**Background**

We sell positioning equipment from a catalogue to laboratories, technical schools and small machine shops. Customers who focus cameras, align optics or index small work under an inspection lens ask for a short-travel motorized linear stage. They bolt it into their own rigs, often two stacked crosswise. We expect to sell 1,000 a year. It is a middle-priced product: cost matters, but smooth, exact motion comes first.

**Goals**

- 20 mm of travel at up to 20 mm/s.
- Carry 5 kg (49 N) on the level table and push 49 N along the travel.
- Whole steps of 3 µm or less. The customers' controllers send step pulses and read no position feedback.
- Travel straight within 5 µm, with no play to be felt.
- A signal near each end of travel and one at a reference point. A broken end-signal wire must stop the stage.
- The table can be moved by hand with the power off.
- A failed sensor can be changed with the stage bolted down.

**Constraints**

- Table 60 mm square, with M4 threads on a 50 mm square. The underside takes M4 bolts on the same square, fitted from above, so that one stage bolts crosswise on another.
- Table top no more than 35 mm above the mounting face.
- Overall length no more than 150 mm at any table position, without cable.
- Mass no more than 0.9 kg.
- Driver and controller stand outside the stage. Motor supply is 24 V DC; sensor supply is 5 to 24 V. Existing extension cables fit a 12-pin HR10A connector, size 10.
- Dry indoor use, with occasional handling.
- It must survive a run into either end at full speed, and a 100 N push up or down on the end of its motor.

**Design reasoning**

**What the step size and the 35 mm decide**

The payload is modest. Speeding 5 kg up to 20 mm/s in 50 ms takes 5 × 0.4 = 2 N, so the 49 N push is the real load on the drive. The harder demands are the 3 µm step without feedback and the low table.

I choose a ball screw with a 1 mm lead, driven directly by a five-phase stepper of 0.72° a step: 1 × 0.72/360 = 2 µm. A 1.8° motor on the same screw gives 5 µm, and a 2 mm lead with the five-phase motor gives 4 µm. Both miss. A sliding screw would be cheaper, but it needs clearance in its nut and wastes more torque. At 20 mm/s the screw turns at 1,200 rpm.

The motor holds 0.048 N m. At 90% efficiency that is 2π × 0.048 × 0.9 / 0.001 = 270 N at standstill. I expect about half, 130 N, at full speed. Push, ramp and friction need perhaps 80 N. Both figures are estimates to be tested.

The motor stands in line with the screw. Folded beside the body it would make the stage wider than its table and need a belt; under the table, 28 mm of motor between a 6 mm floor and a 6 mm table plate makes 40 mm, over the height limit. A 28 mm motor with its axis at 16 mm clears the mounting face by 2 mm, and its case ends level with the table's top at 30 mm.

**Balls beside the screw, not under it**

To keep the table low, the guide goes on either side of the screw. The base has two upright ribs with a 26 mm channel between them, and the table is an upside-down tray whose skirts hang outside the ribs. Two rows of twelve 3 mm balls run between rib and skirt, 20.6 mm each side of the middle and 20 mm high.

Bought miniature rails would fit, but their balls enter and leave the loaded track, which is felt as a ripple. Their separate rails also have to be aligned. Over 20 mm the balls need not recirculate. I cut the grooves straight into base and table, as gothic arches of 1.6 mm radius, so that each ball touches at four points. Ball size sets the preload, and there are no adjusting screws. The price is that a worn groove means a new base or table.

The ball rows move half as far as the table. At the end of rated travel the load stands 5 mm from the middle of rows 44 mm long, and the worst ball sees 49/24 × 1.58 = 3.2 N. At the hard stop the last ball's edge is still 0.75 mm inside the groove's end. Eight M3 screws at the groove ends have heads that overlap the grooves, so a creeping row can't run out.

Base and table are of 100Cr6, milled, then induction hardened to 60 HRC along the raceways and ground. Both grooves of a piece are ground in one clamping, because their parallelism becomes the table's straightness. Nickel plate and grease suit dry rooms. The ball cages are moulded in acetal and snap over the balls, so each row is fed in as one piece.

**Fitting bearings, nut and coupling into 132 mm**

Two matched 5 × 13 × 4 angular contact bearings take thrust both ways. Outside the base they would add 15.5 mm and use up almost all the length allowed. I put them in a nose of the aluminium bracket that reaches into the channel. The screw's other end stays free, 1.4 mm inside the base's end.

The nut sits in a steel block under the table, 1 mm clear of the channel on each side. Two M3 class 12.9 screws hold the block; at 3 kN each and a friction of 0.15 they resist 900 N. Two dowels square it to the table.

A retainer plate clamps the bearings' outer rings. A spacer and an M5 × 0.5 lock nut clamp the inner rings. The bracket's 15.7 mm bore lets a socket reach that nut, and a key in the screw's free end holds against it. A slit coupling, 12 mm across and rated 0.3 N m, joins the screw to the motor. Both its clamp screws lie under a window in the bracket.

At 1,000 a year the bracket and motor flange are milled from 6061-T6; that is too few to pay for casting dies. Covers, sensor flag and retainer are laser-cut from sheet.

**Where the travel ends**

Three slotted photo interrupters stand on a board behind a side cover, and a bent flag on the table passes through them. The end signals trip at 10.5 mm each way, beyond the rated 10 and 1 mm before the hard stops. A 50 ms ramp from 20 mm/s uses 0.5 mm of that. The end signals are normally closed, so a broken wire reads as a limit.

Inwards, the nut block meets the retainer. The screw pulls the bearings against the other side of the same plate, so the stop force passes through the plate and not its screws.

Outwards, a screw head under the table meets a hexagon post on the base. On the axis the nut's screw heads come within 2.6 mm of the base's end, so this stop stands 25 mm to one side and yaws the guide. I estimate 500 N for a run at full speed. A hand putting 0.15 N m on the knob makes 2π × 0.15 × 0.9 / 0.001 = 850 N.

**Cable, assembly and service**

Motor leads and sensor lead join one 7 mm pigtail with the 12-pin connector. The sensor lead is clamped to the base, the motor leads plug into the motor, and two ties hold the loop together. No cable moves with the table.

Assembly starts with the post and the sensor lead on the base. The table, with its nut block, is lowered over the ribs, and the ball rows go in from the end. Then come the bracket with its bearings, and the screw from the free end. The nut's own screws are tightened only after it has centred itself on the screw. Coupling, motor and flange follow, and the coupling's motor end is clamped last so that it isn't squeezed endwise. The coupling cover, board, flag and side cover come next, and the motor's plug and the ties finish the job.

To change the sensors, the user takes off the side cover and flag, unplugs the board and undoes two screws, all from the side.

**Check against the brief**

- Travel: met, 20 mm rated and 23 between hard stops.
- Speed and 49 N push: to be tested at 1,200 rpm, where I expect 130 N.
- Payload: not fully shown; with its centre over the table's, 3.2 N on the worst ball, or about 0.8 GPa against 4.2 to dent, from the payload alone; to count as met, the preload must still be set and added.
- Step: met, 2 µm.
- Straightness and play: to be tested on each stage after running in.
- End and reference signals: the sensors are in place, but the board's output circuit isn't in the model and must be designed before the signals are shown at the connector; the controller must stop the motor when an end signal opens.
- Hand movement: met, by a knob on the motor's rear shaft.
- Sensor change in place: met.
- Table and bolt squares: met, 60 mm with M4 threads and 4.5 mm bolt holes on 50 mm squares. The table must be turned right to each hard stop to uncover the base bolts.
- Table height: met, 30 mm.
- Length: met, 132 mm at the outer stop, including screw heads.
- Mass: met by calculation, 0.78 kg; to be weighed.
- Supplies and connector: met for the motor supply and the connector. The sensors' 5 to 24 V needs a regulator on their board, which isn't modelled and must be added; to be tested.
- Dry rooms and handling: to be tested; the stage's body and covers are plated, anodised or stainless, and the grooves are greased.
- Run into an end: to be tested. I estimate 2.2 GPa at the end balls before preload, against 4.2 to dent the grooves.
- 100 N on the motor's end: 100 × 50 mm = 5 N m at the base, about 310 N on the worst M2.5 through screw, against 3.39 mm² × 450 MPa = 1.5 kN at yield in A2-70 stainless; met there once that class is specified, with the bought motor's case to be tested.
- Cost: not costed.

Weak spots remain. The post's single screw holds about 450 N by friction, so a hard run can shift the post by up to 0.2 mm, the play in its hole; the reference signal sets the position, so accuracy doesn't suffer. Still, 450 N is less than the 500 N I expect, so the base needs a shoulder behind the post. A hard twist of the knob exceeds the ball screw's 0.78 kN rating, and the small screw bearings take the same 850 N, which is still to be tested. Before that, the knob must be made to slip at a lower torque, and the bearings' static rating checked against it and the 500 N run. The table closes to 1.5 mm from the motor flange, which can pinch a finger, so the rig must guard it; the buyer has yet to be asked whether customers can. The motor's connector hood stands 4.5 mm above the table's top and the cable loop higher still, so a load that overhangs the motor must be raised. Screw and guide are greased but open to dust.

design.py (build123d, millimetres) builds the pieces and their assembly, and ends with product, the parts list, where each made piece names the folder of its shop programs. Its other words: bodies: what moves as one, the first standing still; joins: how the copies of a body hold; joints: a tree, each at 0 in the pose drawn; flexible: thin and springy; stops: copies that meet at the end of a range; couples: gears, screws, belts and cables; cables: drawn only; order: each copy with the way it comes from, and how far; show: about six seconds of the product at work; planet: wheels on a carrier; in_place: wound, tied or threaded where it sits; carries: the load of its use; yearly: how many are made in a year; spec: the ratings, loads, sizes and flows of such a product; drives: what moves each axis; tools: tool points with their payload; unit: two parts of one bought reducer or screw. Part 1 of 2:

FILE: design.py
"""Motorized linear ball stage: 60 mm table, 20 mm rated travel, five-phase stepper and 8 x 1 ball screw.

x runs along the travel towards the motor, the sensor cover faces -y, and the mounting face is z = 0.
"""
import math

from build123d import *


# Stage
SIDE = 60
END = SIDE / 2
HEIGHT = 30
AXIS_Z = 16                 # the screw's height
STROKE = 11.5               # each way to the hard stops; 10 is rated
POSE = -STROKE
EDGE = 0.5
CORNER = 1
SHEET = 0.91                # covers and lead clamp
PITCH = {1.6: 0.35, 2: 0.4, 2.5: 0.45, 3: 0.5, 4: 0.7}
TAP_DRILL = {2: 1.6, 2.5: 2.05, 3: 2.5, 4: 3.3}
CLEARANCE = {2: 2.2, 2.5: 2.8, 3: 3.4, 4: 4.5}
POINT = 140                 # the drills' point angle
TAP_MOUTH = 0.2
SUNK_MOUTH = 0.4            # under a countersunk head in thin sheet
SUNK = 0.2                  # a countersunk head lies so far under a face that bears
CHIP_ROOM = 2               # pitches of drilled hole under a blind thread

# Ball guide
BALL_D = 3
BALLS = 12                  # in a row
BALL_PITCH = 4
RACE_Y = 20.6
RACE_Z = 20
RACE_GAP = 1.2              # between rib and skirt
CONTACT = 45                # each ball touches at four points
ARCH_R = 1.6                # flanks of the gothic arch, 0.53 of the ball
ARCH_SHIFT = (ARCH_R - BALL_D / 2) * math.cos(math.radians(CONTACT))     # of a flank's centre from the balls', across and upward
OIL_GROOVE = 0.8            # along the root, where the wheel runs out
OIL_DEPTH = 1.9             # from the balls' centres
RACE_MOUTH = 3.6            # lead-in at each end, for the preloaded balls
END_SCREW_OFFSET = 4.1      # from the balls' centres
END_THREAD = 5
CAGE_L, CAGE_H, CAGE_T = 49, 5.2, 0.8
CAGE_TAPER = (0.9, 0.2)     # of the long edges, width and depth: the lower one clears the base's cove
CAGE_POCKET = 3.2
CLAW_W, CLAW_SPAN, CLAW_MOUTH = 0.7, 1.6, 2.75  # the claws between the pockets close over the 3 mm balls
CLAW_OFFSET = 0.25          # from the middle line, to one side on each face: no claw lies behind another
CLAW_ROOT = 0.2

# Base
BASE_H = 10
RIB_Y = RACE_Y - RACE_GAP / 2
RIB_TOP = 23.5
RIB_ROUND = 2
COVE_R = 9.525
CHANNEL_Y = 13
CHANNEL_Z = 6
BASE_EDGE = 0.4
BOLT_SQUARE = 50
BOLT_BORE = 8
BOLT_SEAT = 5.5
POST_Y = 25
POST_SEAT = 8
POST_AF = 6.35
POST_H = 7
POST_HOLE, POST_BORE, POST_SCREW_Z = 3.2, 6, 3.3              # its screw comes from below
POCKET_L, POCKET_H, POCKET_R = 31, 15, 2.5  # for the sensor board
POCKET_Y = -18.3
LEAD_Y = -19.6
LEAD_WAY = (3.6, 3.6)       # groove in the underside, width and depth
LEAD_WAY_START = 10         # it opens into the pocket far enough to pass the plug
CLAMP_X, CLAMP_Z, CLAMP_SCREWS = 19, 1.1, 8.4   # the clamp squeezes the 3 mm lead to 2.5
CLAMP_W, CLAMP_L, CLAMP_R = 5, 13.5, 1.5
M2_THREAD = 3.8
M25_THREAD = 6.5
DOWEL_D, DOWEL_L = 2.5, 8
DOWEL_HOLE = 4.8
DOWEL_PRESS = 0.02
DOWEL_SLIP = 0.03

# Table
PLATE_Z = 24                # the underside between the skirts
SKIRT_Y = RACE_Y + RACE_GAP / 2
SKIRT_Z = 17.5
SKIRT_ROOT = 0.762
FLUTE_Y, FLUTE_W, FLUTE_DEPTH = 11.1, 4.4, 0.5
INNER_SQUARE = 32
M4_THREAD = 5.5
MOUTH = 0.3                 # chamfer of the tapped holes in the top
BLOCK_X, BLOCK_SCREW_Y = -2.7, 8
BLOCK_BORE, BLOCK_BORE_DEPTH = 6, 4.3
BLOCK_PIN_D, BLOCK_PIN_L, BLOCK_PIN_HOLE = 2, 6, 3.3          # dowels that square the nut block to the table
BLOCK_PIN_OVER = 0.01       # an m6 dowel in a hole reamed to size
BLOCK_PINS = [(-4.6, y) for y in (-9.5, 9.5)]                 # from the block's screws
CAP_HEAD = {1.6: 3, 2.5: 4.5, 3: 5.5}
STOP_X = STROKE + POST_AF / 2 + CAP_HEAD[3] / 2
STOP_THREAD = 6

# Flag, side cover and sensor board
FLAG_W, FLAG_TOP, FLAG_FOOT, FLAG_R = 10, 22.5, 17, 1.5
FLAG_Y = -27.9              # the floor of its recess
FLAG_PLAY = 0.3
FLAG_T, FLAG_THREAD = 0.61, 3
FLAG_SCREWS, FLAG_SCREW_Z = 5, 20.3
BLADE_W, BLADE_Z, BLADE_TIP, BLADE_BEND = 3, 12.5, -24.2, 1
BLADE_ROOT = BLADE_Z - FLAG_SCREW_Z + FLAG_T / 2 + BLADE_BEND  # where its bend begins, from the screws
COVER_L, COVER_H, COVER_Z, COVER_R = 40, 16, 0.5, 2
COVER_PLAY = 0.25
COVER_SCREWS, COVER_SCREW_Z = 35, 8
SMALL_HEAD, LID_HEAD, MOTOR_HEAD = 3, 3.6, 4                  # countersunk heads
BOARD_L, BOARD_H, BOARD_T, BOARD_R = 30, 14, 1, 2
BOARD_Z = 9
BOARD_STANDOFF = 3
BOARD_Y = POCKET_Y - BOARD_STANDOFF
BOARD_HOLES = [(-12, -3.5), (2, -3.5)]
BOARD_NOTCH, BOARD_NOTCH_R = (2.4, 3.5), 1      # the sensor wires pass it, so the board comes out and leaves them in place
LIMIT = 10.5                # travel at which a limit trips
SENSOR_X = [-LIMIT - BLADE_W / 2, BLADE_W / 2, LIMIT + BLADE_W / 2]   # outer limit, origin, inner limit
SENSOR_ROW = BLADE_Z - BOARD_Z
SENSOR_BODY, SENSOR_SLOT, SENSOR_FLOOR = (4, 5, 4), 2, 1.2
SOCKET_AT = (-5, -4.5)      # on the board's front, facing the side cover
SOCKET_BODY, SOCKET_MOUTH = (7, 2, 2.3), (5.6, 1.2, 1.7)
SENSOR_PLUG_L = 3.3
PLUG_GRIP = 0.04

# Ball screw, nut and nut block
SCREW_D, LEAD, THREAD_L = 8, 1, 43
TRACK_R, TRACK_DEPTH = 0.42, 0.3
JOURNAL_D, JOURNAL_L = 5, 9
LOCK_PITCH, LOCK_THREAD = 0.5, 5.5
DRIVE_D, DRIVE_L = 4, 3.5
HOLD_AF, HOLD_DEPTH = 3, 3.5                    # hexagon socket in the free end, where a key holds the screw against the lock nut
NUT_D, NUT_L = 13, 10
NUT_FLANGE_D, NUT_FLANGE_T, NUT_FLATS = 24, 4, 14
NUT_SCREWS = 18.5
NUT_PLAY = 0.2              # the nut centres itself on the screw before it is tightened
BLOCK_W, BLOCK_H, BLOCK_CHAMFER = 24, 2 * (PLATE_Z - AXIS_Z), 4.5
BLOCK_L = NUT_L + 0.5       # the block, not the nut, meets the retainer
BLOCK_THREAD, NUT_THREAD = 4.1, 4.8
LEAD_IN = 0.3

# Bracket, from the screw's axis and the base's end
BRACKET_L, BRACKET_W, BRACKET_CHAMFER = 13, 38, 2
BRACKET_TOP, BRACKET_BOTTOM = 7.5, -10.5
NOSE_L, NOSE_W, NOSE_BOTTOM = 15.5, 24, -9
NOSE_CHAMFERS = (3, 5.5)    # above, below
NOTCH_L, NOTCH_Z = 2.3, 0.3                     # room for the ribs' end screws
BEARING_D, BEARING_W = 13, 4
BEARING_RINGS = (7.6, 8.1)
BEARING_NIP = 0.1           # the matched pair stands proud, so that the retainer always clamps it
BEARING_SEAT = 2 * BEARING_W - BEARING_NIP
SHOULDER_D = 10.4
CAVITY_D = 15.7             # takes the lock nut's 10 mm socket, 14.7 across
WINDOW_X, WINDOW_W, WINDOW_R, WINDOW_FLOOR = -6.2, 11, 1.7, 3
WINDOW_EDGE = 0.3
LID_X, LID_W, LID_R = 2, 23, 2.4
LID_L = BRACKET_L - LID_X
LID_SCREW_X, LID_SCREWS = 6.3, 18
BRACKET_SCREWS = [(y, -2) for y in (-15.8, 15.8)]
BRACKET_SEAT = 5
BRACKET_DOWELS = [(y, -7.5) for y in (-13, 13)]
FLANGE_SCREW_Y = 16.5
UPPER_SCREWS = [(i * FLANGE_SCREW_Y, 4) for i in (-1, 1)]
THROUGH_SCREWS = [(i * FLANGE_SCREW_Y, -7) for i in (-1, 1)]  # they run on into the base
FLANGE_SCREWS = UPPER_SCREWS + THROUGH_SCREWS
FLANGE_DOWELS = [(y, -5.5) for y in (-12, 12)]
M25_BORE = 4.8
RETAINER_T, RETAINER_SCREWS, RETAINER_THREAD = 1.8, 18, 5
SPACER_D, SPACER_L, SPACER_BORE, SPACER_EDGE = 7.4, 2.3, 5.1, 0.2
LOCK_AF, LOCK_L = 10, 4     # a hexagon, for a standard socket
COUPLING_D, COUPLING_L, COUPLING_HUB = 12, 14, DRIVE_L
COUPLING_RELIEF = 5.6       # the motor's shaft runs free inside the slits
COUPLING_SLIT, COUPLING_SCREW_Y, COUPLING_SEAT = 0.4, 3.9, 1
COUPLING_SCREWS = (COUPLING_HUB / 2, COUPLING_L - COUPLING_HUB / 2)

# Motor flange, motor and knob
FLANGE_T, FLANGE_W, FLANGE_CHAMFER = 5, 40, 2
FLANGE_SEAT = 2.7
MOTOR_SIDE, MOTOR_L, MOTOR_CAP, MOTOR_CHAMFER = 28, 32, 7, 1.3
MOTOR_SCREWS, MOTOR_THREAD = 23, 4              # 28 mm frame, NEMA 11
PILOT_D, PILOT_H = 22, 1.5                      # 28 mm frame, NEMA 11
PILOT_PLAY, PILOT_DEPTH = 0.04, 2.3             # takes a pilot 2 high as well
SHAFT_D, SHAFT_REAR = 5, 9
SHAFT_FRONT = 15            # the stock length of five-phase motors of this frame
STACK_L = MOTOR_L - 2 * MOTOR_CAP
ROTOR_D, ROTOR_TEETH, AIR_GAP = 14, 50, 0.1
MAGNET_D, MAGNET_L = 12, 2
POLES, POLE_W, POLE_SHOE, POLE_GAP = 10, 1.8, 0.8, 1
YOKE_D = 24.4
COIL_RADII, COIL_BUILD = (8.2, 11.6), 1.4
CAP_RECESS = 2.1            # room for the coils' ends
CASE_NOTCH, CASE_HEAD, CASE_SHANK = (4.8, 2), 3.8, 2
REAR_RECESS = (25, 0.3)     # diameter, depth
HOOD = (8, 15, 4.5)
MOTOR_SOCKET, MOTOR_PLUG = (2, 14.6, 4.2), (2, 12, 3.2)
SOCKET_SLOT = (1.2, 1.4)    # in each end wall, depth and height
PLUG_LIP = (1, 13.2, 1.2)   # a finger pulls the plug by it
WIRE_PITCH = 2
KNOB_D, KNOB_L, KNOB_EDGE = 12, 6, 0.4
KNOB_BORE = SHAFT_D + 0.02

# Places along x
BEARING_X = END - NOSE_L - BEARING_NIP
BLOCK_FRONT = BEARING_X - RETAINER_T - STROKE - BLOCK_X       # from its two screws; this face is the inner hard stop
BLOCK_BACK = BLOCK_FRONT - BLOCK_L
LOCK_X = BEARING_X + 2 * BEARING_W + SPACER_L
COUPLING_X = BEARING_X + JOURNAL_L + LOCK_THREAD              # it seats on the screw's shoulder; both clamp screws stand in the window
FLANGE_X = END + BRACKET_L
MOTOR_X = FLANGE_X + FLANGE_T
MOTOR_BEARING_X = [MOTOR_X + MOTOR_CAP - CAP_RECESS - BEARING_W, MOTOR_X + MOTOR_L - MOTOR_CAP + CAP_RECESS]
KNOB_X = MOTOR_X + MOTOR_L + SHAFT_REAR - KNOB_L
HOOD_X = MOTOR_X + MOTOR_L - HOOD[0]
MOTOR_TOP = AXIS_Z + MOTOR_SIDE / 2

# Pigtail
PIGTAIL_D, SLEEVE_D, SENSOR_LEAD_D, WIRE_D = 7, 4.5, 3, 1.1
SHRINK_D, SHRINK_END = 8, (88, -22.5, 7.2)      # heat-shrink tube over the splice
SENSOR_WIRE_D, SENSOR_WIRE_PITCH = 0.4, 0.8
BUNDLE_R, BUNDLE_Y = 0.45, -28                  # the six wires lie behind the side cover
LEAD_Z = (CLAMP_Z + LEAD_WAY[1]) / 2            # the sensor lead in its groove
SPLICE = (57, -22, 10)      # where sleeve and lead enter the pigtail
CONNECTOR_AT = (5, -32.5, 43.3)
CONNECTOR_WAY = (0.97, 0.12, -0.2)
CONNECTOR_NOSE, CONNECTOR_MOUTH = (11.6, 6.5), (10, 6)        # diameter, length; Hirose HR10A, size 10
CONNECTOR_RINGS = [(13.8, 6.5), (13.4, 3), (12.8, 3)]
CONNECTOR_L = CONNECTOR_NOSE[1] + sum(length for _, length in CONNECTOR_RINGS)
NOSE_ROOT = 0.6             # the cone between nose and first ring
LATCH, LATCH_Z, LATCH_TURN, LATCH_HOLE = (3.4, 2.4, 0.4), 3.4, 25, 1.1       # pockets in the nose: length, width, depth
CONNECTOR_TAIL = (11, 5)    # under the boot
INSERT_D, INSERT_L = 9, 3
PIN_D, PIN_L = 0.7, 4.5
BOOT = [(12.4, 0), (12.4, 11), (11.2, 11.5), (8.4, 24)]       # diameter, distance from the shell
TIE_AT, TIE_BUNDLE, TIE_STRAP, TIE_HEAD = (52.7, -23.5, 31.5), 12.5, (4.8, 1.3), (8, 7.9, 6)
BAND_AT, BAND_BUNDLE, BAND_STRAP, BAND_HEAD = (69, -22, 7.3), 7.4, (2.5, 1), (5, 4.7, 3.6)     # drawn tight into the tube

X, Y, Z = Vector(1, 0, 0), Vector(0, 1, 0), Vector(0, 0, 1)
LOW = (Align.CENTER, Align.CENTER, Align.MIN)
HIGH = (Align.CENTER, Align.CENTER, Align.MAX)
FORWARD = (Align.MIN, Align.CENTER, Align.CENTER)
BOTH = (-1, 1)


def facing(point, way):
    """A place whose +z points that way: out of a hole, or towards a screw's head."""
    return Location(Plane(point, z_dir=way))


def square(side, middles=False):
    """The corners of a square, and the middles of its sides if wanted."""
    steps = (-1, 0, 1) if middles else BOTH
    return [(i * side / 2, j * side / 2) for i in steps for j in steps if i or j]


def drill_point(d):
    return d / 2 / math.tan(math.radians(POINT / 2))


def turned(profile):
    """A solid round z through (radius, z) points."""
    with BuildPart() as solid:
        with BuildSketch(Plane.XZ):
            with BuildLine():
                Polyline(*profile, close=True)
            make_face()
        revolve(axis=Axis.Z)
    return solid.part


def tapped(size, depth, mouth=TAP_MOUTH):
    """The room of a blind tapped hole below z = 0."""
    core, floor = TAP_DRILL[size], depth + CHIP_ROOM * PITCH[size]
    rim = [(size / 2 + mouth, 0), (size / 2, -mouth)] if mouth else [(size / 2, 0)]
    return turned([(0, 0), *rim, (size / 2, -depth), (core / 2, -depth), (core / 2, -floor), (0, -floor - drill_point(core))])


def countersunk(size, head, depth):
    """The room of a countersunk clearance hole below z = 0."""
    hole = CLEARANCE[size]
    return turned([(0, 0), (head / 2, 0), (hole / 2, (hole - head) / 2), (hole / 2, -depth), (0, -depth)])


def outline(width, top, bottom, upper, lower):
    """Corners of a rectangle with chamfers above and below, anticlockwise."""
    right = [(width / 2 - lower, bottom), (width / 2, bottom + lower), (width / 2, top - upper), (width / 2 - upper, top)]
    right = list(dict.fromkeys(right))
    return right + [(-y, z) for y, z in reversed(right)]


PLAN = outline(SIDE, END, -END, CORNER, CORNER)
BRACKET_OUTLINE = outline(BRACKET_W, BRACKET_TOP, BRACKET_BOTTOM, BRACKET_CHAMFER, BRACKET_CHAMFER)
NOSE_OUTLINE = outline(NOSE_W, BRACKET_TOP, NOSE_BOTTOM, *NOSE_CHAMFERS)
BLOCK_OUTLINE = outline(BLOCK_W, BLOCK_H / 2, -BLOCK_H / 2, 0, BLOCK_CHAMFER)
FLANGE_OUTLINE = outline(FLANGE_W, MOTOR_SIDE / 2, -MOTOR_SIDE / 2, FLANGE_CHAMFER, FLANGE_CHAMFER)
MOTOR_OUTLINE = outline(MOTOR_SIDE, MOTOR_SIDE / 2, -MOTOR_SIDE / 2, MOTOR_CHAMFER, MOTOR_CHAMFER)
RIB_SCREWS = [(i * END, j * (RACE_Y - END_SCREW_OFFSET), RACE_Z) for i in BOTH for j in BOTH]
SKIRT_SCREWS = [(i * END, j * (RACE_Y + END_SCREW_OFFSET), RACE_Z) for i in BOTH for j in BOTH]
BALL_X = [(k - (BALLS - 1) / 2) * BALL_PITCH for k in range(BALLS)]
RACE_ENDS = [(i * END, j * RACE_Y, RACE_Z) for i in BOTH for j in BOTH]
CLAMP_HOLES = [(0, i * CLAMP_SCREWS / 2) for i in BOTH]
PIN_PLACES = [*PolarLocations(3.2, 9), *PolarLocations(1.1, 3)]


def raceways(inward):
    """Both gothic-arch grooves across x; inward is 1 in the ribs and -1 in the skirts."""
    with BuildSketch() as grooves:
        for flank, mode in zip(BOTH, (Mode.ADD, Mode.INTERSECT)):
            with Locations((RACE_Y + inward * ARCH_SHIFT, RACE_Z - flank * ARCH_SHIFT)):
                Circle(ARCH_R, mode=mode)
        with Locations((RACE_Y - inward * OIL_DEPTH / 2, RACE_Z)):
            Rectangle(OIL_DEPTH, OIL_GROOVE)
        mirror(about=Plane.YZ)
    return grooves.sketch


def lead_in(mouth):
    """The room of a 90 degree lead-in below z = 0."""
    return turned([(0, 0), (mouth / 2, 0), (0, -mouth / 2)])


# ---------------------------------------------------------------- made pieces

def make_base():
    with BuildPart() as base:
        with BuildSketch(Plane.YZ):
            with BuildLine():
                Polyline((0, CHANNEL_Z), (0, 0), (END, 0), (END, BASE_H - BASE_EDGE), (END - BASE_EDGE, BASE_H), (RIB_Y + COVE_R, BASE_H))
                RadiusArc((RIB_Y + COVE_R, BASE_H), (RIB_Y, BASE_H + COVE_R), COVE_R)
                Polyline((RIB_Y, BASE_H + COVE_R), (RIB_Y, RIB_TOP - BASE_EDGE), (RIB_Y - BASE_EDGE, RIB_TOP), (CHANNEL_Y + RIB_ROUND, RIB_TOP))
                RadiusArc((CHANNEL_Y + RIB_ROUND, RIB_TOP), (CHANNEL_Y, RIB_TOP - RIB_ROUND), -RIB_ROUND)
                Line((CHANNEL_Y, RIB_TOP - RIB_ROUND), (CHANNEL_Y, CHANNEL_Z + COVE_R))
                RadiusArc((CHANNEL_Y, CHANNEL_Z + COVE_R), (CHANNEL_Y - COVE_R, CHANNEL_Z), COVE_R)
                Line((CHANNEL_Y - COVE_R, CHANNEL_Z), (0, CHANNEL_Z))
            make_face()
            mirror(about=Plane.YZ)
            add(raceways(1), mode=Mode.SUBTRACT)
        extrude(amount=END, both=True)
        with BuildSketch():
            Polygon(*PLAN, align=None)
        extrude(amount=RIB_TOP, mode=Mode.INTERSECT)
        chamfer(base.faces().sort_by(Axis.Z)[0].edges(), BASE_EDGE)
        with Locations(*[(x, y, BOLT_SEAT) for x, y in square(BOLT_SQUARE)]):       # M4 bolts on a 50 square
            Cylinder(BOLT_BORE / 2, RIB_TOP, align=LOW, mode=Mode.SUBTRACT)
            Hole(CLEARANCE[4] / 2)
        with Locations((0, POST_Y, BASE_H)):                                        # seat of the stop post
            Cylinder(POST_SEAT / 2, RIB_TOP, align=LOW, mode=Mode.SUBTRACT)
        with Locations(facing((0, POST_Y, 0), -Z)):
            CounterBoreHole(POST_HOLE / 2, POST_BORE / 2, POST_SCREW_Z)
        with Locations((0, -END, 0)):                                               # the side cover lies flush
            Box(COVER_L + 2 * COVER_PLAY, 2 * SHEET, RIB_TOP, align=LOW, mode=Mode.SUBTRACT)
        with BuildSketch(Plane.XZ.offset(-POCKET_Y)):
            with Locations((0, BOARD_Z)):
                RectangleRounded(POCKET_L, POCKET_H, POCKET_R)
        extrude(amount=END, mode=Mode.SUBTRACT)
        with BuildSketch():                                                         # way of the sensor lead
            SlotCenterPoint((END, LEAD_Y), (LEAD_WAY_START, LEAD_Y), LEAD_WAY[0])
        extrude(amount=LEAD_WAY[1], mode=Mode.SUBTRACT)
        with BuildSketch():                                                         # its clamp lies under the mounting face
            with Locations((CLAMP_X, LEAD_Y)):
                RectangleRounded(CLAMP_W + 2 * COVER_PLAY, CLAMP_L + 2 * COVER_PLAY, CLAMP_R + COVER_PLAY)
        extrude(amount=CLAMP_Z, mode=Mode.SUBTRACT)
        with Locations(*[facing((CLAMP_X, LEAD_Y + y, CLAMP_Z), -Z) for _, y in CLAMP_HOLES]):
            add(tapped(2, M2_THREAD, SUNK_MOUTH), mode=Mode.SUBTRACT)
        with Locations(*[facing((i * COVER_SCREWS / 2, SHEET - END, COVER_SCREW_Z), -Y) for i in BOTH]):
            add(tapped(2, M2_THREAD, SUNK_MOUTH), mode=Mode.SUBTRACT)
        with Locations(*[facing((x, POCKET_Y, BOARD_Z + z), -Y) for x, z in BOARD_HOLES]):
            add(tapped(2, M2_THREAD, 0), mode=Mode.SUBTRACT)
        with Locations(*[facing(p, X * p[0]) for p in RIB_SCREWS]):
            add(tapped(3, END_THREAD), mode=Mode.SUBTRACT)
        with Locations(*[facing(p, X * p[0]) for p in RACE_ENDS]):
            add(lead_in(RACE_MOUTH), mode=Mode.SUBTRACT)
        with Locations(*[facing((END, y, AXIS_Z + z), X) for y, z in BRACKET_SCREWS + THROUGH_SCREWS]):
            add(tapped(2.5, M25_THREAD), mode=Mode.SUBTRACT)
        with Locations(*[facing((END, y, AXIS_Z + z), X) for y, z in BRACKET_DOWELS]):
            Hole((DOWEL_D - DOWEL_PRESS) / 2, DOWEL_HOLE)
    return base.part


def make_table():
    with BuildPart() as table:
        with BuildSketch(Plane.XY.offset(SKIRT_Z)):
            Polygon(*PLAN, align=None)
        extrude(amount=HEIGHT - SKIRT_Z)
        chamfer(table.edges().group_by(Axis.Z)[-1] + table.edges().group_by(Axis.Z)[0], EDGE)
        with BuildSketch(Plane.YZ):
            with Locations((0, PLATE_Z)):
                RectangleRounded(2 * SKIRT_Y, HEIGHT, SKIRT_ROOT, align=(Align.CENTER, Align.MAX))
            add(raceways(-1))
            with Locations(*[Location((i * FLUTE_Y, HEIGHT), 180) for i in BOTH]):
                Trapezoid(FLUTE_W, FLUTE_DEPTH, 45, align=(Align.CENTER, Align.MIN))
        extrude(amount=END, both=True, mode=Mode.SUBTRACT)
        with Locations(*[(x, y, HEIGHT) for x, y in square(BOLT_SQUARE, True) if y]):       # M4 on a 50 square, blind in the skirts
            add(tapped(4, M4_THREAD, MOUTH), mode=Mode.SUBTRACT)
        with Locations(*[(x, y, HEIGHT) for x, y in square(BOLT_SQUARE, True) if not y]):
            CounterSinkHole(4 / 2, 4 / 2 + MOUTH, None, 90)
        with Locations(*[(x, y, HEIGHT) for x, y in square(INNER_SQUARE, True)]):           # M3 on a 32 square
            CounterSinkHole(3 / 2, 3 / 2 + MOUTH, None, 90)
        with Locations(*[(BLOCK_X, i * BLOCK_SCREW_Y, HEIGHT) for i in BOTH]):
            CounterBoreHole(CLEARANCE[3] / 2, BLOCK_BORE / 2, BLOCK_BORE_DEPTH)
            CounterSinkHole(BLOCK_BORE / 2, BLOCK_BORE / 2 + MOUTH, BLOCK_BORE_DEPTH, 90)
        with Locations(*[facing((BLOCK_X + x, y, PLATE_Z), -Z) for x, y in BLOCK_PINS]):
            CounterSinkHole((BLOCK_PIN_D + DOWEL_SLIP) / 2, BLOCK_PIN_D / 2 + LEAD_IN, BLOCK_PIN_HOLE, 90)
        with BuildSketch(Plane.XZ.offset(-FLAG_Y)):                                         # recess of the flag
            with Locations((0, FLAG_TOP + FLAG_PLAY)):
                RectangleRounded(FLAG_W + 2 * FLAG_PLAY, FLAG_W, FLAG_R + FLAG_PLAY, align=(Align.CENTER, Align.MAX))
        extrude(amount=END + FLAG_Y, mode=Mode.SUBTRACT)
        with Locations(*[facing((i * FLAG_SCREWS / 2, FLAG_Y, FLAG_SCREW_Z), -Y) for i in BOTH]):
            add(tapped(2, FLAG_THREAD, 0), mode=Mode.SUBTRACT)
            Hole(2 / 2 + SUNK_MOUTH, SUNK_MOUTH)
        with Locations(*[facing(p, X * p[0]) for p in SKIRT_SCREWS]):
            add(tapped(3, END_THREAD), mode=Mode.SUBTRACT)
        with Locations(*[facing(p, X * p[0]) for p in RACE_ENDS]):
            add(lead_in(RACE_MOUTH), mode=Mode.SUBTRACT)
        with Locations(facing((STOP_X, POST_Y, SKIRT_Z), -Z)):
            add(tapped(3, STOP_THREAD), mode=Mode.SUBTRACT)
    return table.part


def cage_pocket():
    """The room of one ball: straight through the strip, and closing towards the claws' tips."""
    half = [(CAGE_POCKET / 2, (CAGE_T + CLAW_ROOT) / 2), (CLAW_MOUTH / 2, CLAW_SPAN / 2), (0, CLAW_SPAN / 2)]
    with BuildPart() as pocket:
        add(turned([(r, -z) for r, z in reversed(half)] + half))
        fillet(pocket.edges().filter_by(GeomType.CIRCLE).group_by(SortBy.RADIUS)[-1], CLAW_ROOT)
    return pocket.part


def make_ball_cage():
    """A strip with a rib on each face; the pockets cut the ribs into claws, which snap over the balls, so a row is handled and fed in as one piece."""
    with BuildPart() as cage:
        with BuildSketch(Plane.YZ) as section:
            edge, flat = CAGE_T / 2 - CAGE_TAPER[1], CAGE_H / 2 - CAGE_TAPER[0]
            face = [(CAGE_H / 2, edge), (flat, CAGE_T / 2), (-flat, CAGE_T / 2), (-CAGE_H / 2, edge)]
            Polygon(*face, *[(-y, -z) for y, z in face], align=None)
            with PolarLocations(CLAW_OFFSET, 2):
                Rectangle(CLAW_W, CLAW_SPAN / 2, align=(Align.MIN, Align.MIN))
            roots = [(i * y, i * CAGE_T / 2) for i in BOTH for y in (CLAW_OFFSET, CLAW_OFFSET + CLAW_W)]
            fillet([section.vertices().sort_by_distance(root)[0] for root in roots], CLAW_ROOT)
        extrude(amount=CAGE_L / 2, both=True)
        with BuildSketch():
            RectangleRounded(CAGE_L, CAGE_H, CORNER)
        extrude(amount=CLAW_SPAN, both=True, mode=Mode.INTERSECT)
        with Locations(*[(x, 0) for x in BALL_X]):
            add(cage_pocket(), mode=Mode.SUBTRACT)
    return cage.part


def make_stop_post():
    """A pillar, tapped through: it is held with a flat square to the travel while its screw is tightened."""
    with BuildPart() as post:
        with BuildSketch():
            RegularPolygon(POST_AF / 2, 6, major_radius=False)
        extrude(amount=POST_H)
        with Locations((0, 0, POST_H)):                                             # the corners are crowned
            Cone(POST_AF / 2 + POST_H, POST_AF / 2, POST_H, align=HIGH, mode=Mode.INTERSECT)
        with Locations(facing((0, 0, 0), -Z)):
            CounterSinkHole(3 / 2, 3 / 2 + TAP_MOUTH, None, 90)
    return post.part


def make_lead_clamp():
    with BuildPart() as clamp:
        with BuildSketch():
            RectangleRounded(CLAMP_W, CLAMP_L, CLAMP_R)
        extrude(amount=SHEET)
        with Locations(*[(x, y, SHEET) for x, y in CLAMP_HOLES]):
            add(countersunk(2, SMALL_HEAD, SHEET), mode=Mode.SUBTRACT)
    return clamp.part


def make_nut_block():
    with BuildPart() as block:
        with BuildSketch(Plane.YZ.offset(BLOCK_BACK)):
            Polygon(*BLOCK_OUTLINE, align=None)
        extrude(amount=BLOCK_L)
        with Locations(facing((BLOCK_BACK, 0, 0), -X)):
            CounterSinkHole((NUT_D + NUT_PLAY) / 2, (NUT_D + NUT_PLAY) / 2 + LEAD_IN, None, 90)
        with Locations(*[facing((BLOCK_BACK, i * NUT_SCREWS / 2, 0), -X) for i in BOTH]):
            add(tapped(2.5, NUT_THREAD), mode=Mode.SUBTRACT)
        with Locations(*[(0, i * BLOCK_SCREW_Y, BLOCK_H / 2) for i in BOTH]):
            add(tapped(3, BLOCK_THREAD), mode=Mode.SUBTRACT)
        with Locations(*[(x, y, BLOCK_H / 2) for x, y in BLOCK_PINS]):
            CounterSinkHole(BLOCK_PIN_D / 2, BLOCK_PIN_D / 2 + TAP_MOUTH, BLOCK_PIN_HOLE, 90)
    return block.part


def make_bracket():
    with BuildPart() as bracket:
        with BuildSketch(Plane.YZ):
            Polygon(*BRACKET_OUTLINE, align=None)
        extrude(amount=BRACKET_L)
        with BuildSketch(Plane.XY.offset(NOTCH_Z)):
            with Locations(*[(0, i * NOSE_W) for i in BOTH]):
                RectangleRounded(2 * NOTCH_L, NOSE_W, WINDOW_R)
        extrude(amount=BRACKET_TOP, mode=Mode.SUBTRACT)
        with BuildSketch(Plane.YZ):
            Polygon(*NOSE_OUTLINE, align=None)
        extrude(amount=-NOSE_L)
        with Locations(facing((-NOSE_L, 0, 0), -X)):                                # seat of the bearing pair
            CounterSinkHole(BEARING_D / 2, BEARING_D / 2 + LEAD_IN, BEARING_SEAT, 90)
            Hole(SHOULDER_D / 2)
        with Locations(facing((BRACKET_L, 0, 0), X)):                               # room of lock nut and coupling
            Hole(CAVITY_D / 2, BRACKET_L - WINDOW_X)
        with BuildSketch(Plane.XY.offset(WINDOW_FLOOR)):
            with Locations((WINDOW_X, 0)):
                RectangleRounded(BRACKET_L + NOSE_L, WINDOW_W, WINDOW_R, align=(Align.MIN, Align.CENTER))
        extrude(amount=BRACKET_TOP, mode=Mode.SUBTRACT)
        with BuildSketch(Plane.XY.offset(BRACKET_TOP - WINDOW_EDGE)):               # the window's edge is broken
            with Locations((WINDOW_X, 0)):
                RectangleRounded(BRACKET_L + NOSE_L, WINDOW_W, WINDOW_R, align=(Align.MIN, Align.CENTER))
        extrude(amount=WINDOW_EDGE, taper=-45, mode=Mode.SUBTRACT)
        with BuildSketch(Plane.XY.offset(BRACKET_TOP)):                             # the coupling cover lies flush
            with Locations((LID_X - COVER_PLAY, 0)):
                RectangleRounded(2 * LID_L, LID_W + 2 * COVER_PLAY, LID_R + COVER_PLAY, align=(Align.MIN, Align.CENTER))
        extrude(amount=-SHEET, mode=Mode.SUBTRACT)
        with Locations(*[(LID_SCREW_X, i * LID_SCREWS / 2, BRACKET_TOP - SHEET) for i in BOTH]):
            add(tapped(2, M2_THREAD, SUNK_MOUTH), mode=Mode.SUBTRACT)
        with Locations(*[facing((-NOSE_L, i * RETAINER_SCREWS / 2, 0), -X) for i in BOTH]):
            add(tapped(2, RETAINER_THREAD), mode=Mode.SUBTRACT)
        with Locations(*[facing((BRACKET_L, y, z), X) for y, z in BRACKET_SCREWS]):
            CounterBoreHole(CLEARANCE[2.5] / 2, M25_BORE / 2, BRACKET_L - BRACKET_SEAT, BRACKET_L)
        with Locations(*[facing((BRACKET_L, y, z), X) for y, z in UPPER_SCREWS]):
            add(tapped(2.5, M25_THREAD), mode=Mode.SUBTRACT)
        with Locations(*[facing((BRACKET_L, y, z), X) for y, z in THROUGH_SCREWS]):
            Hole(CLEARANCE[2.5] / 2, BRACKET_L)
        with Locations(*[facing((0, y, z), -X) for y, z in BRACKET_DOWELS]):
            Hole((DOWEL_D + DOWEL_SLIP) / 2, DOWEL_HOLE)
        with Locations(*[facing((BRACKET_L, y, z), X) for y, z in FLANGE_DOWELS]):
            Hole((DOWEL_D - DOWEL_PRESS) / 2, DOWEL_HOLE)
    return bracket.part


def make_bearing_retainer():
    with BuildPart() as retainer:
        with BuildSketch():
            Polygon(*NOSE_OUTLINE, align=None)
            Circle(SHOULDER_D / 2, mode=Mode.SUBTRACT)
        extrude(amount=RETAINER_T)
        with Locations(*[(i * RETAINER_SCREWS / 2, 0, RETAINER_T) for i in BOTH]):
            add(countersunk(2, LID_HEAD + 2 * SUNK, RETAINER_T), mode=Mode.SUBTRACT)
    return retainer.part


def make_bearing_spacer():
    with BuildPart() as spacer:
        Cylinder(SPACER_D / 2, SPACER_L, align=LOW)
        chamfer(spacer.edges().group_by(Axis.Z)[-1], SPACER_EDGE)
        Hole(SPACER_BORE / 2)
    return spacer.part


def make_lock_nut():
    with BuildPart() as nut:
        with BuildSketch():
            RegularPolygon(LOCK_AF / 2, 6, major_radius=False)
        extrude(amount=LOCK_L)
        with Locations((0, 0, LOCK_L)):                                             # the corners are crowned, to lead the socket on
            Cone(LOCK_AF / 2 + LEAD_IN + LOCK_L, LOCK_AF / 2 + LEAD_IN, LOCK_L, align=HIGH, mode=Mode.INTERSECT)
        with Locations(facing((0, 0, 0), -Z)):
            CounterSinkHole(JOURNAL_D / 2, JOURNAL_D / 2 + TAP_MOUTH, None, 90)     # M5 x 0.5
        with Locations(facing((0, LOCK_AF / 2, LOCK_L / 2), Y)):
            Cylinder(2.5 / 2, LOCK_AF / 2, align=HIGH, mode=Mode.SUBTRACT)
    return nut.part


def make_motor_flange():
    with BuildPart() as flange:
        with BuildSketch(Plane.YZ):
            Polygon(*FLANGE_OUTLINE, align=None)
            Circle(CAVITY_D / 2, mode=Mode.SUBTRACT)
            with Locations(*FLANGE_DOWELS):
                Circle((DOWEL_D + DOWEL_SLIP) / 2, mode=Mode.SUBTRACT)
        extrude(amount=FLANGE_T)
        with Locations(facing((FLANGE_T, 0, 0), X)):                                # takes the pilot of a 28 mm frame
            Hole((PILOT_D + PILOT_PLAY) / 2, PILOT_DEPTH)
        chamfer(flange.faces().sort_by(Axis.X)[-1].edges().filter_by(GeomType.CIRCLE).sort_by(SortBy.RADIUS)[-1], LEAD_IN)
        with Locations(*[facing((FLANGE_T, y, z), X) for y, z in FLANGE_SCREWS]):
            CounterBoreHole(CLEARANCE[2.5] / 2, M25_BORE / 2, FLANGE_SEAT)
        with Locations(*[facing((0, y, z), -X) for y, z in square(MOTOR_SCREWS)]):
            add(countersunk(2.5, MOTOR_HEAD + 2 * SUNK, FLANGE_T), mode=Mode.SUBTRACT)
    return flange.part


def make_knob():
    with BuildPart() as knob:
        Cylinder(KNOB_D / 2, KNOB_L, align=LOW)                                     # knurled
        chamfer(knob.edges().filter_by(GeomType.CIRCLE), KNOB_EDGE)
        with Locations(facing((0, 0, 0), -Z)):
            CounterSinkHole(KNOB_BORE / 2, KNOB_BORE / 2 + LEAD_IN, None, 90)
        with Locations(facing((0, KNOB_D / 2, KNOB_L / 2), Y)):
            Cylinder(3 / 2, KNOB_D / 2, align=HIGH, mode=Mode.SUBTRACT)
    return knob.part


def make_coupling_cover():
    with BuildPart() as cover:
        with BuildSketch() as plate:
            Rectangle(LID_L - COVER_PLAY, LID_W, align=(Align.MIN, Align.CENTER))
            fillet(plate.vertices().group_by(Axis.X)[0], LID_R)
        extrude(amount=SHEET)
        with Locations(*[(LID_SCREW_X - LID_X, i * LID_SCREWS / 2, SHEET) for i in BOTH]):
            add(countersunk(2, LID_HEAD, SHEET), mode=Mode.SUBTRACT)
    return cover.part


def make_side_cover():
    with BuildPart() as cover:
        with BuildSketch() as plate:
            Rectangle(COVER_L, COVER_H, align=(Align.CENTER, Align.MIN))
            fillet(plate.vertices().group_by(Axis.Y)[-1], COVER_R)
        extrude(amount=SHEET)
        with Locations(*[(i * COVER_SCREWS / 2, COVER_SCREW_Z - COVER_Z, SHEET) for i in BOTH]):
            add(countersunk(2, SMALL_HEAD, SHEET), mode=Mode.SUBTRACT)
    return cover.part


def make_sensor_flag():
    """Its seat is z = 0 and its screws lie on y = 0; the blade bends towards -z."""
    with BuildPart() as flag:
        with BuildSketch() as plate:
            with Locations((0, FLAG_TOP - FLAG_SCREW_Z)):
                Rectangle(FLAG_W, FLAG_TOP - FLAG_FOOT, align=(Align.CENTER, Align.MAX))
            fillet(plate.vertices().group_by(Axis.Y)[-1], FLAG_R)
            Rectangle(BLADE_W, -BLADE_ROOT, align=(Align.CENTER, Align.MAX))
        extrude(amount=FLAG_T)
        revolve(flag.faces().sort_by(Axis.Y)[0], Axis((0, BLADE_ROOT, -BLADE_BEND), X), 90)
        extrude(flag.faces().sort_by(Axis.Z)[0], BLADE_TIP - FLAG_Y - BLADE_BEND)
        with Locations(*[(i * FLAG_SCREWS / 2, 0, FLAG_T) for i in BOTH]):
            add(countersunk(2, SMALL_HEAD, FLAG_T), mode=Mode.SUBTRACT)
    return flag.part


def make_sensor_board():
    with BuildPart() as board:
        with BuildSketch():
            RectangleRounded(BOARD_L, BOARD_H, BOARD_R)
            with Locations((BOARD_L / 2, -BOARD_H / 2)):
                RectangleRounded(2 * BOARD_NOTCH[0], 2 * BOARD_NOTCH[1], BOARD_NOTCH_R, mode=Mode.SUBTRACT)
            with Locations(*BOARD_HOLES):
                Circle(CLEARANCE[2] / 2, mode=Mode.SUBTRACT)
        extrude(amount=BOARD_T)
    return board.part


# ---------------------------------------------------------------- bought drive parts

def make_ball_screw():
    """Its shoulder lies on z = 0, the ball track below and the journal above."""
    thread_end, drive_end = JOURNAL_L + LOCK_THREAD, JOURNAL_L + LOCK_THREAD + DRIVE_L
    track_radius = SCREW_D / 2 + TRACK_R - TRACK_DEPTH
    with BuildPart() as one_turn:
        with BuildLine():
            Helix(LEAD, LEAD, track_radius)
        with BuildSketch(Plane.XZ):
            with Locations((track_radius, 0)):
                Circle(TRACK_R)
        sweep(is_frenet=True)
    with BuildPart() as screw:
        add(turned([(0, -THREAD_L), (SCREW_D / 2 - EDGE, -THREAD_L), (SCREW_D / 2, EDGE - THREAD_L), (SCREW_D / 2, -LEAD_IN),
                    (SCREW_D / 2 - LEAD_IN, 0), (JOURNAL_D / 2, 0), (JOURNAL_D / 2, thread_end - LEAD_IN), (JOURNAL_D / 2 - LEAD_IN, thread_end),
                    (DRIVE_D / 2, thread_end), (DRIVE_D / 2, drive_end - LEAD_IN), (DRIVE_D / 2 - LEAD_IN, drive_end), (0, drive_end)]))
        with Locations(*[Location((0, 0, -k * LEAD), 30) for k in range(3, THREAD_L // LEAD + 2)]):
            add(one_turn.part, mode=Mode.SUBTRACT)
        add(hex_socket(HOLD_AF, HOLD_DEPTH - THREAD_L, HOLD_DEPTH), mode=Mode.SUBTRACT)
    return screw.part


def make_ball_nut():
    """The flange seats on z = 0, the body stands above."""
    with BuildPart() as nut:
        Cylinder(NUT_FLANGE_D / 2, NUT_FLANGE_T, align=HIGH)
        Box(NUT_FLANGE_D, NUT_FLATS, NUT_FLANGE_T, align=HIGH, mode=Mode.INTERSECT)
        Cylinder(NUT_D / 2, NUT_L, align=LOW)
        chamfer(nut.edges().group_by(Axis.Z)[-1], LEAD_IN)
        Hole(SCREW_D / 2 + 0.05)
        with Locations(*[(i * NUT_SCREWS / 2, 0) for i in BOTH]):
            Hole(CLEARANCE[2.5] / 2)
    return nut.part


def make_ring(outside, bore):
    with BuildPart() as ring:
        Cylinder(outside / 2, BEARING_W, align=LOW)
        if outside == BEARING_D:
            chamfer(ring.edges().filter_by(GeomType.CIRCLE), 0.2)
        Hole(bore / 2)
    return ring.part


def make_coupling():
    """A slit coupling along x: the screw's hub first, then the flexing slits, then the motor's hub."""
    with BuildPart() as coupling:
        with Locations(facing((0, 0, 0), X)):
            Cylinder(COUPLING_D / 2, COUPLING_L, align=LOW)
        chamfer(coupling.edges().filter_by(GeomType.CIRCLE), 0.2)
        with Locations(facing((0, 0, 0), -X)):
            Hole(DRIVE_D / 2)
        with Locations(facing((COUPLING_L, 0, 0), X)):
            Hole(SHAFT_D / 2, COUPLING_HUB)
        with Locations(facing((COUPLING_L / 2, 0, 0), X)):
            Cylinder(COUPLING_RELIEF / 2, COUPLING_L - 2 * COUPLING_HUB, mode=Mode.SUBTRACT)
        for k in range(5):
            x = COUPLING_HUB + COUPLING_SLIT / 2 + k * (COUPLING_L - 2 * COUPLING_HUB - COUPLING_SLIT) / 4
            with Locations(Location((x, 0, 0), (180 * k, 0, 0)) * Pos(0, COUPLING_D / 4, 0)):
                Box(COUPLING_SLIT, COUPLING_D, COUPLING_D, mode=Mode.SUBTRACT)
        with Locations(*[(x, COUPLING_D / 2, 0) for x in COUPLING_SCREWS]):
            Box(COUPLING_HUB, COUPLING_D, COUPLING_SLIT, mode=Mode.SUBTRACT)
        with Locations(*[(x, COUPLING_SCREW_Y, COUPLING_SEAT) for x in COUPLING_SCREWS]):
            Cylinder(CAP_HEAD[1.6] / 2 + 0.1, COUPLING_D, align=LOW, mode=Mode.SUBTRACT)
            Cylinder(1.8 / 2, COUPLING_SEAT, align=HIGH, mode=Mode.SUBTRACT)
            Hole(1.6 / 2)
    return coupling.part


def cap_hollow():
    """The room in an end cap below its inner face: coil ends, bearing seat and shaft."""
    seat, shaft = CAP_RECESS + BEARING_W, BEARING_RINGS[1] / 2
    return turned([(0, 0), (YOKE_D / 2, 0), (YOKE_D / 2, -CAP_RECESS), (BEARING_D / 2, -CAP_RECESS), (BEARING_D / 2, -seat),
                   (shaft, -seat), (shaft, -MOTOR_CAP - PILOT_H), (0, -MOTOR_CAP - PILOT_H)])


def make_motor_front_cap():
    """The motor's parts lie along +x from its mounting face."""
    with BuildPart() as cap:
        with BuildSketch(Plane.YZ):
            Polygon(*MOTOR_OUTLINE, align=None)
        extrude(amount=MOTOR_CAP)
        with Locations(facing((0, 0, 0), -X)):
            Cylinder(PILOT_D / 2, PILOT_H, align=LOW)
        with Locations(facing((MOTOR_CAP, 0, 0), X)):
            add(cap_hollow(), mode=Mode.SUBTRACT)
        with Locations(*[facing((0, y, z), -X) for y, z in square(MOTOR_SCREWS)]):
            Hole(2.5 / 2, MOTOR_THREAD)
    return cap.part


def make_motor_stator():
    bore = ROTOR_D / 2 + AIR_GAP
    with BuildPart() as stator:
        with BuildSketch(Plane.YZ.offset(MOTOR_CAP)):
            Polygon(*MOTOR_OUTLINE, align=None)
            Circle(YOKE_D / 2, mode=Mode.SUBTRACT)
            with PolarLocations(YOKE_D / 4, POLES):
                Rectangle(YOKE_D / 2 + 1, POLE_W)
            Circle(bore + POLE_SHOE)
            Circle(bore, mode=Mode.SUBTRACT)
            with PolarLocations(bore, POLES, 180 / POLES):
                Rectangle(3 * POLE_SHOE, POLE_GAP, mode=Mode.SUBTRACT)
        extrude(amount=STACK_L)
        with Locations(*[facing((MOTOR_L - CASE_NOTCH[1], y, z), X) for y, z in square(MOTOR_SCREWS)]):
            add(make_round_head_screw(CASE_SHANK, CASE_HEAD, 1.6, 0.7, MOTOR_CAP))  # the case bolts
    return stator.part


def make_motor_winding():
    """A coil round each pole, and the ring of leads that joins them at the rear."""
    inner, outer = COIL_RADII
    with BuildPart() as winding:
        with BuildSketch(*[Plane.XY.rotated((360 * k / POLES + 90, 0, 0)).offset(inner) for k in range(POLES)]):
            RectangleRounded(STACK_L + 2 * COIL_BUILD, POLE_W + 2 * COIL_BUILD, COIL_BUILD)
            Rectangle(STACK_L, POLE_W, mode=Mode.SUBTRACT)
        extrude(amount=outer - inner)
        with BuildSketch(Plane.YZ.offset(STACK_L / 2 + COIL_BUILD)):
            Circle(outer - 1)
            Circle(inner + 1, mode=Mode.SUBTRACT)
        extrude(amount=0.5, both=True)
    return winding.part


def make_motor_rear_cap():
    notch, depth = CASE_NOTCH
    with BuildPart() as cap:
        with BuildSketch(Plane.YZ.offset(MOTOR_L)):
            Polygon(*MOTOR_OUTLINE, align=None)
            with Locations(*square(MOTOR_SCREWS)):
                Circle(CASE_SHANK / 2, mode=Mode.SUBTRACT)
        extrude(amount=-MOTOR_CAP)
        with Locations(facing((MOTOR_L - MOTOR_CAP, 0, 0), -X)):
            add(cap_hollow(), mode=Mode.SUBTRACT)
        with BuildSketch(Plane.YZ.offset(MOTOR_L)):
            with Locations(*square(MOTOR_SIDE)):
                RectangleRounded(2 * notch, 2 * notch, CASE_HEAD / 2)
        extrude(amount=-depth, mode=Mode.SUBTRACT)
        with Locations(facing((MOTOR_L, 0, 0), X)):
            Hole(REAR_RECESS[0] / 2, REAR_RECESS[1])
    return cap.part


def make_motor_rotor():
    """Two toothed cups, half a tooth apart, on the poles of a magnet."""
    with BuildPart() as rotor:
        with Locations(facing((-SHAFT_FRONT, 0, 0), X)):
            Cylinder(SHAFT_D / 2, SHAFT_FRONT + MOTOR_L + SHAFT_REAR, align=LOW)
        chamfer(rotor.edges().filter_by(GeomType.CIRCLE), LEAD_IN)
        with Locations(facing((MOTOR_L / 2, 0, 0), X)):
            Cylinder(MAGNET_D / 2, MAGNET_L)
            Cylinder(BEARING_RINGS[0] / 2, STACK_L + 2 * CAP_RECESS)                # shoulders for the bearings
        for i in BOTH:
            with BuildSketch(Plane.YZ.offset((MOTOR_L + i * MAGNET_L) / 2)):
                Circle(ROTOR_D / 2)
                with PolarLocations(ROTOR_D / 2, ROTOR_TEETH, i * 90 / ROTOR_TEETH):
                    Circle(ROTOR_D / ROTOR_TEETH, mode=Mode.SUBTRACT)
            extrude(amount=i * (STACK_L - MAGNET_L) / 2)
    return rotor.part


def make_motor_hood():
    with BuildPart() as hood:
        Box(*HOOD, align=(Align.MIN, Align.CENTER, Align.MIN))
        fillet(hood.edges().group_by(Axis.Z)[-1], 0.4)
    return hood.part


def make_motor_socket():
    with BuildPart() as socket:
        Box(*MOTOR_SOCKET, align=(Align.MAX, Align.CENTER, Align.MIN))
        with Locations((-MOTOR_SOCKET[0], 0, MOTOR_SOCKET[2] / 2)):
            Box(3, MOTOR_PLUG[1] - 1, MOTOR_PLUG[2] - 0.6, mode=Mode.SUBTRACT)
            Box(SOCKET_SLOT[0], MOTOR_SOCKET[1], SOCKET_SLOT[1], align=FORWARD, mode=Mode.SUBTRACT)
    return socket.part


# ---------------------------------------------------------------- bought electrical parts

def make_motor_plug():
    with BuildPart() as plug:
        Box(*MOTOR_PLUG, align=(Align.MAX, Align.CENTER, Align.CENTER))
        Box(1.5, MOTOR_PLUG[1] - 1 + PLUG_GRIP, MOTOR_PLUG[2] - 0.6, align=FORWARD)
        with Locations((-MOTOR_PLUG[0], 0, MOTOR_PLUG[2] / 2)):
            Box(*PLUG_LIP, align=FORWARD)
        with Locations(*[facing((-MOTOR_PLUG[0], k * WIRE_PITCH, 0), -X) for k in range(-2, 3)]):
            Hole(WIRE_D / 2 + 0.1, 1)
    return plug.part


def make_photo_interrupter():
    with BuildPart() as sensor:
        Box(*SENSOR_BODY, align=LOW)
        with Locations((0, 0, SENSOR_FLOOR)):
            Box(SENSOR_BODY[0], SENSOR_SLOT, SENSOR_BODY[2], align=LOW, mode=Mode.SUBTRACT)
    return sensor.part


def make_sensor_socket():
    with BuildPart() as socket:
        Box(*SOCKET_BODY, align=LOW)
        with Locations((0, 0, SOCKET_BODY[2])):
            Box(*SOCKET_MOUTH, align=HIGH, mode=Mode.SUBTRACT)
    return socket.part


def make_sensor_plug():
    with BuildPart() as plug:
        Box(SOCKET_MOUTH[0] + PLUG_GRIP, SOCKET_MOUTH[1], SENSOR_PLUG_L, align=LOW)
        with Locations((0, 0, SENSOR_PLUG_L)):                                      # the rim by which it is pulled
            Box(SOCKET_BODY[0], SOCKET_MOUTH[1], PLUG_LIP[0] / 2, align=HIGH)
    return plug.part


def make_board_spacer():
    with BuildPart() as spacer:
        Cylinder(4 / 2, BOARD_STANDOFF, align=LOW)
        chamfer(spacer.edges().filter_by(GeomType.CIRCLE), 0.2)
        Hole(CLEARANCE[2] / 2)
    return spacer.part

def make_connector_shell():
    """The mouth lies on z = 0, the cable leaves towards +z; twelve pins stand on the floor behind the insert."""
    nose_d, z = CONNECTOR_NOSE
    floor = CONNECTOR_MOUTH[1] + INSERT_L
    with BuildPart() as shell:
        add(turned([(0, 0), (nose_d / 2 - 0.2, 0), (nose_d / 2, 0.2), (nose_d / 2, z - NOSE_ROOT), (nose_d / 2 + NOSE_ROOT, z), (0, z)]))
        for d, length in CONNECTOR_RINGS:
            add(turned([(0, z), (d / 2 - 0.3, z), (d / 2, z + 0.3), (d / 2, z + length - 0.3), (d / 2 - 0.3, z + length), (0, z + length)]))
            z += length
        with Locations((0, 0, z)):
            Cylinder(CONNECTOR_TAIL[0] / 2, CONNECTOR_TAIL[1], align=LOW)
        with Locations((0, 0, floor + 1)):
            Cylinder(INSERT_D / 2, CONNECTOR_L, align=LOW, mode=Mode.SUBTRACT)
        Cylinder(CONNECTOR_MOUTH[0] / 2, floor, align=LOW, mode=Mode.SUBTRACT)
        with Locations(*[Rot(0, 0, turn - LATCH_TURN) * Pos(nose_d / 2, 0, LATCH_Z) * Rot(0, 90, 0) for turn in (0, 180)]):
            Box(*LATCH, align=HIGH, mode=Mode.SUBTRACT)
            with Locations((-LATCH[0] / 4, 0)):
                Hole(LATCH_HOLE / 2, nose_d - CONNECTOR_MOUTH[0])
        with Locations(*[Pos(0, 0, floor) * place for place in PIN_PLACES]):
            Cylinder(PIN_D / 2, INSERT_L + PIN_L, align=HIGH)
    return shell.part


def make_connector_insert():
    with BuildPart() as insert:
        Cylinder((CONNECTOR_MOUTH[0] + PLUG_GRIP) / 2, INSERT_L, align=LOW)
        with Locations(*PIN_PLACES):
            Hole(PIN_D / 2 + 0.05)
    return insert.part


def make_connector_boot():
    with BuildPart() as boot:
        add(turned([(0, 0), *[(d / 2, z) for d, z in BOOT], (0, BOOT[-1][1])]))
        Hole(PIGTAIL_D / 2)
        Cylinder((CONNECTOR_TAIL[0] - PLUG_GRIP) / 2, CONNECTOR_TAIL[1], align=LOW, mode=Mode.SUBTRACT)
    return boot.part


def make_cable_tie(bundle, strap, head):
    """Drawn closed round z, with its head towards +x and its tail cut off."""
    width, thick = strap
    with BuildPart() as tie:
        with Locations((bundle / 2 + head[2] / 2, 0, 0)):
            Box(head[2], head[0], head[1])
            fillet(tie.edges(), head[2] / 5)
            Box(head[2] + 1.5 * thick, thick, width)
        Cylinder(bundle / 2 + thick, width)
        Hole(bundle / 2)
    return tie.part


# ---------------------------------------------------------------- bought fasteners

def shank(size, length):
    tip = 0.12 * size
    return turned([(0, 0), (size / 2, 0), (size / 2, tip - length), (size / 2 - tip, -length), (0, -length)])


def hex_socket(across, top, depth):
    with BuildPart() as socket:
        with BuildSketch(Plane.XY.offset(top)):
            RegularPolygon(across / 2, 6, major_radius=False)
        extrude(amount=-depth)
    return socket.part


def cross_recess(head, top):
    with BuildPart() as recess:
        with Locations((0, 0, top)):
            Box(0.55 * head, 0.13 * head, head / 4, align=HIGH)
            Box(0.13 * head, 0.55 * head, head / 4, align=HIGH)
            Cone(head / 12, 0.3 * head, head / 4, align=HIGH, mode=Mode.INTERSECT)
    return recess.part


def make_cap_screw(size, length):
    with BuildPart() as screw:
        Cylinder(CAP_HEAD[size] / 2, size, align=LOW)
        chamfer(screw.edges().group_by(Axis.Z)[-1], size / 12)
        add(shank(size, length))
        add(hex_socket({1.6: 1.5, 2.5: 2, 3: 2.5}[size], size, 0.55 * size), mode=Mode.SUBTRACT)
    return screw.part


def make_set_screw(size, length):
    with BuildPart() as screw:
        add(shank(size, length))
        add(hex_socket(size / 2, 0, 1.2), mode=Mode.SUBTRACT)
    return screw.part


def make_flat_head_screw(size, head, length):
    with BuildPart() as screw:
        Cone(size / 2, head / 2, (head - size) / 2, align=HIGH)
        add(shank(size, length))
        add(cross_recess(head, 0), mode=Mode.SUBTRACT)
    return screw.part


def make_round_head_screw(size, head, high, rim, length):
    with BuildPart() as screw:
        with BuildSketch(Plane.XZ):
            with BuildLine():
                Polyline((0, high), (0, 0), (head / 2, 0), (head / 2, rim))
                TangentArc((0, high), (head / 2, rim), tangent=(1, 0))
            make_face()
        revolve(axis=Axis.Z)
        add(shank(size, length))
        add(cross_recess(min(head, 5), high), mode=Mode.SUBTRACT)
    return screw.part


def make_dowel(d, length):
    with BuildPart() as dowel:
        Cylinder(d / 2, length, align=LOW)
        chamfer(dowel.edges().filter_by(GeomType.CIRCLE), 0.2)
    return dowel.part


def make_ball():
    with BuildPart() as ball:
        Sphere(BALL_D / 2)
    return ball.part


# ---------------------------------------------------------------- assembly

def on_axis(x):
    """A round piece on the screw's axis: its z along +x, its y upward."""
    return Location(Plane((x, 0, AXIS_Z), x_dir=Y, z_dir=X))


def upright(x, y, z):
    return Location((x, y, z), (90, 0, 0))


TABLE_AT = Pos(POSE, 0, 0)
MOTOR_AT = Pos(MOTOR_X, 0, AXIS_Z)
CLAMP_AT = Location((CLAMP_X, LEAD_Y, CLAMP_Z), (180, 0, 0))
BOARD_AT = upright(0, BOARD_Y, BOARD_Z)
SHELL_AT = Location(Plane(CONNECTOR_AT, x_dir=Z.cross(Vector(CONNECTOR_WAY)), z_dir=CONNECTOR_WAY))
BALL_PLACES = [(POSE / 2 + x, i * RACE_Y, RACE_Z) for i in BOTH for x in BALL_X]
NUT_X = POSE + BLOCK_X + BLOCK_BACK
PLUG_Z = MOTOR_TOP + MOTOR_SOCKET[2] / 2
SOCKET_FLOOR = (*SOCKET_AT, BOARD_T + SOCKET_BODY[2] - SOCKET_MOUTH[2])

if __name__ == "__main__":
    ball, cage, dowel = make_ball(), make_ball_cage(), make_dowel(DOWEL_D, DOWEL_L)
    end_screw = make_round_head_screw(3, 6.3, 1.9, 0.8, 4)
    small_screw = make_flat_head_screw(2, SMALL_HEAD, 4)
    inner_ring, outer_ring = make_ring(BEARING_RINGS[0], JOURNAL_D), make_ring(BEARING_D, BEARING_RINGS[1])
    assembly = Compound(children=[
        Location() * make_base(),  # Base-1
        TABLE_AT * make_table(),  # Table-1
        *[upright(POSE / 2, i * RACE_Y, RACE_Z) * cage for i in BOTH],  # Ball cage
        *[facing(centre, X) * ball for centre in BALL_PLACES],  # Ball
        *[facing(p, X * p[0]) * end_screw for p in RIB_SCREWS],  # End screw
        *[TABLE_AT * facing(p, X * p[0]) * end_screw for p in SKIRT_SCREWS],  # End screw
        Location((0, POST_Y, BASE_H), 30) * make_stop_post(),  # Stop post-1
        facing((0, POST_Y, POST_SCREW_Z), -Z) * make_cap_screw(3, 12),  # Post screw-1
        TABLE_AT * facing((STOP_X, POST_Y, SKIRT_Z), -Z) * make_cap_screw(3, 5),  # Stop screw-1
        on_axis(BEARING_X) * make_ball_screw(),  # Ball screw-1
        on_axis(NUT_X) * make_ball_nut(),  # Ball nut-1
        Pos(POSE + BLOCK_X, 0, AXIS_Z) * make_nut_block(),  # Nut block-1
        *[Pos(POSE + BLOCK_X + x, y, PLATE_Z - BLOCK_PIN_L / 2) * make_dowel(BLOCK_PIN_D + BLOCK_PIN_OVER, BLOCK_PIN_L) for x, y in BLOCK_PINS],  # Block dowel
        *[facing((NUT_X - NUT_FLANGE_T, i * NUT_SCREWS / 2, AXIS_Z), -X) * make_cap_screw(2.5, 8) for i in BOTH],  # Nut screw
        *[Pos(POSE + BLOCK_X, i * BLOCK_SCREW_Y, HEIGHT - BLOCK_BORE_DEPTH) * make_cap_screw(3, 5) for i in BOTH],  # Table screw
        Pos(END, 0, AXIS_Z) * make_bracket(),  # Bracket-1
        *[facing((END - DOWEL_L / 2, y, AXIS_Z + z), X) * dowel for y, z in BRACKET_DOWELS],  # Dowel
        *[facing((FLANGE_X - DOWEL_L / 2, y, AXIS_Z + z), X) * dowel for y, z in FLANGE_DOWELS],  # Dowel
        *[facing((END + BRACKET_SEAT, y, AXIS_Z + z), X) * make_cap_screw(2.5, 10) for y, z in BRACKET_SCREWS],  # Bracket screw
        *[on_axis(BEARING_X + k * BEARING_W) * inner_ring for k in range(2)],  # Bearing inner ring
        *[on_axis(BEARING_X + k * BEARING_W) * outer_ring for k in range(2)],  # Bearing outer ring
        on_axis(BEARING_X) * Rot(0, 180, 0) * make_bearing_retainer(),  # Bearing retainer-1
        *[facing((BEARING_X - RETAINER_T + SUNK, i * RETAINER_SCREWS / 2, AXIS_Z), -X) * make_flat_head_screw(2, LID_HEAD, 6) for i in BOTH],  # Retainer screw
        on_axis(LOCK_X - SPACER_L) * make_bearing_spacer(),  # Bearing spacer-1
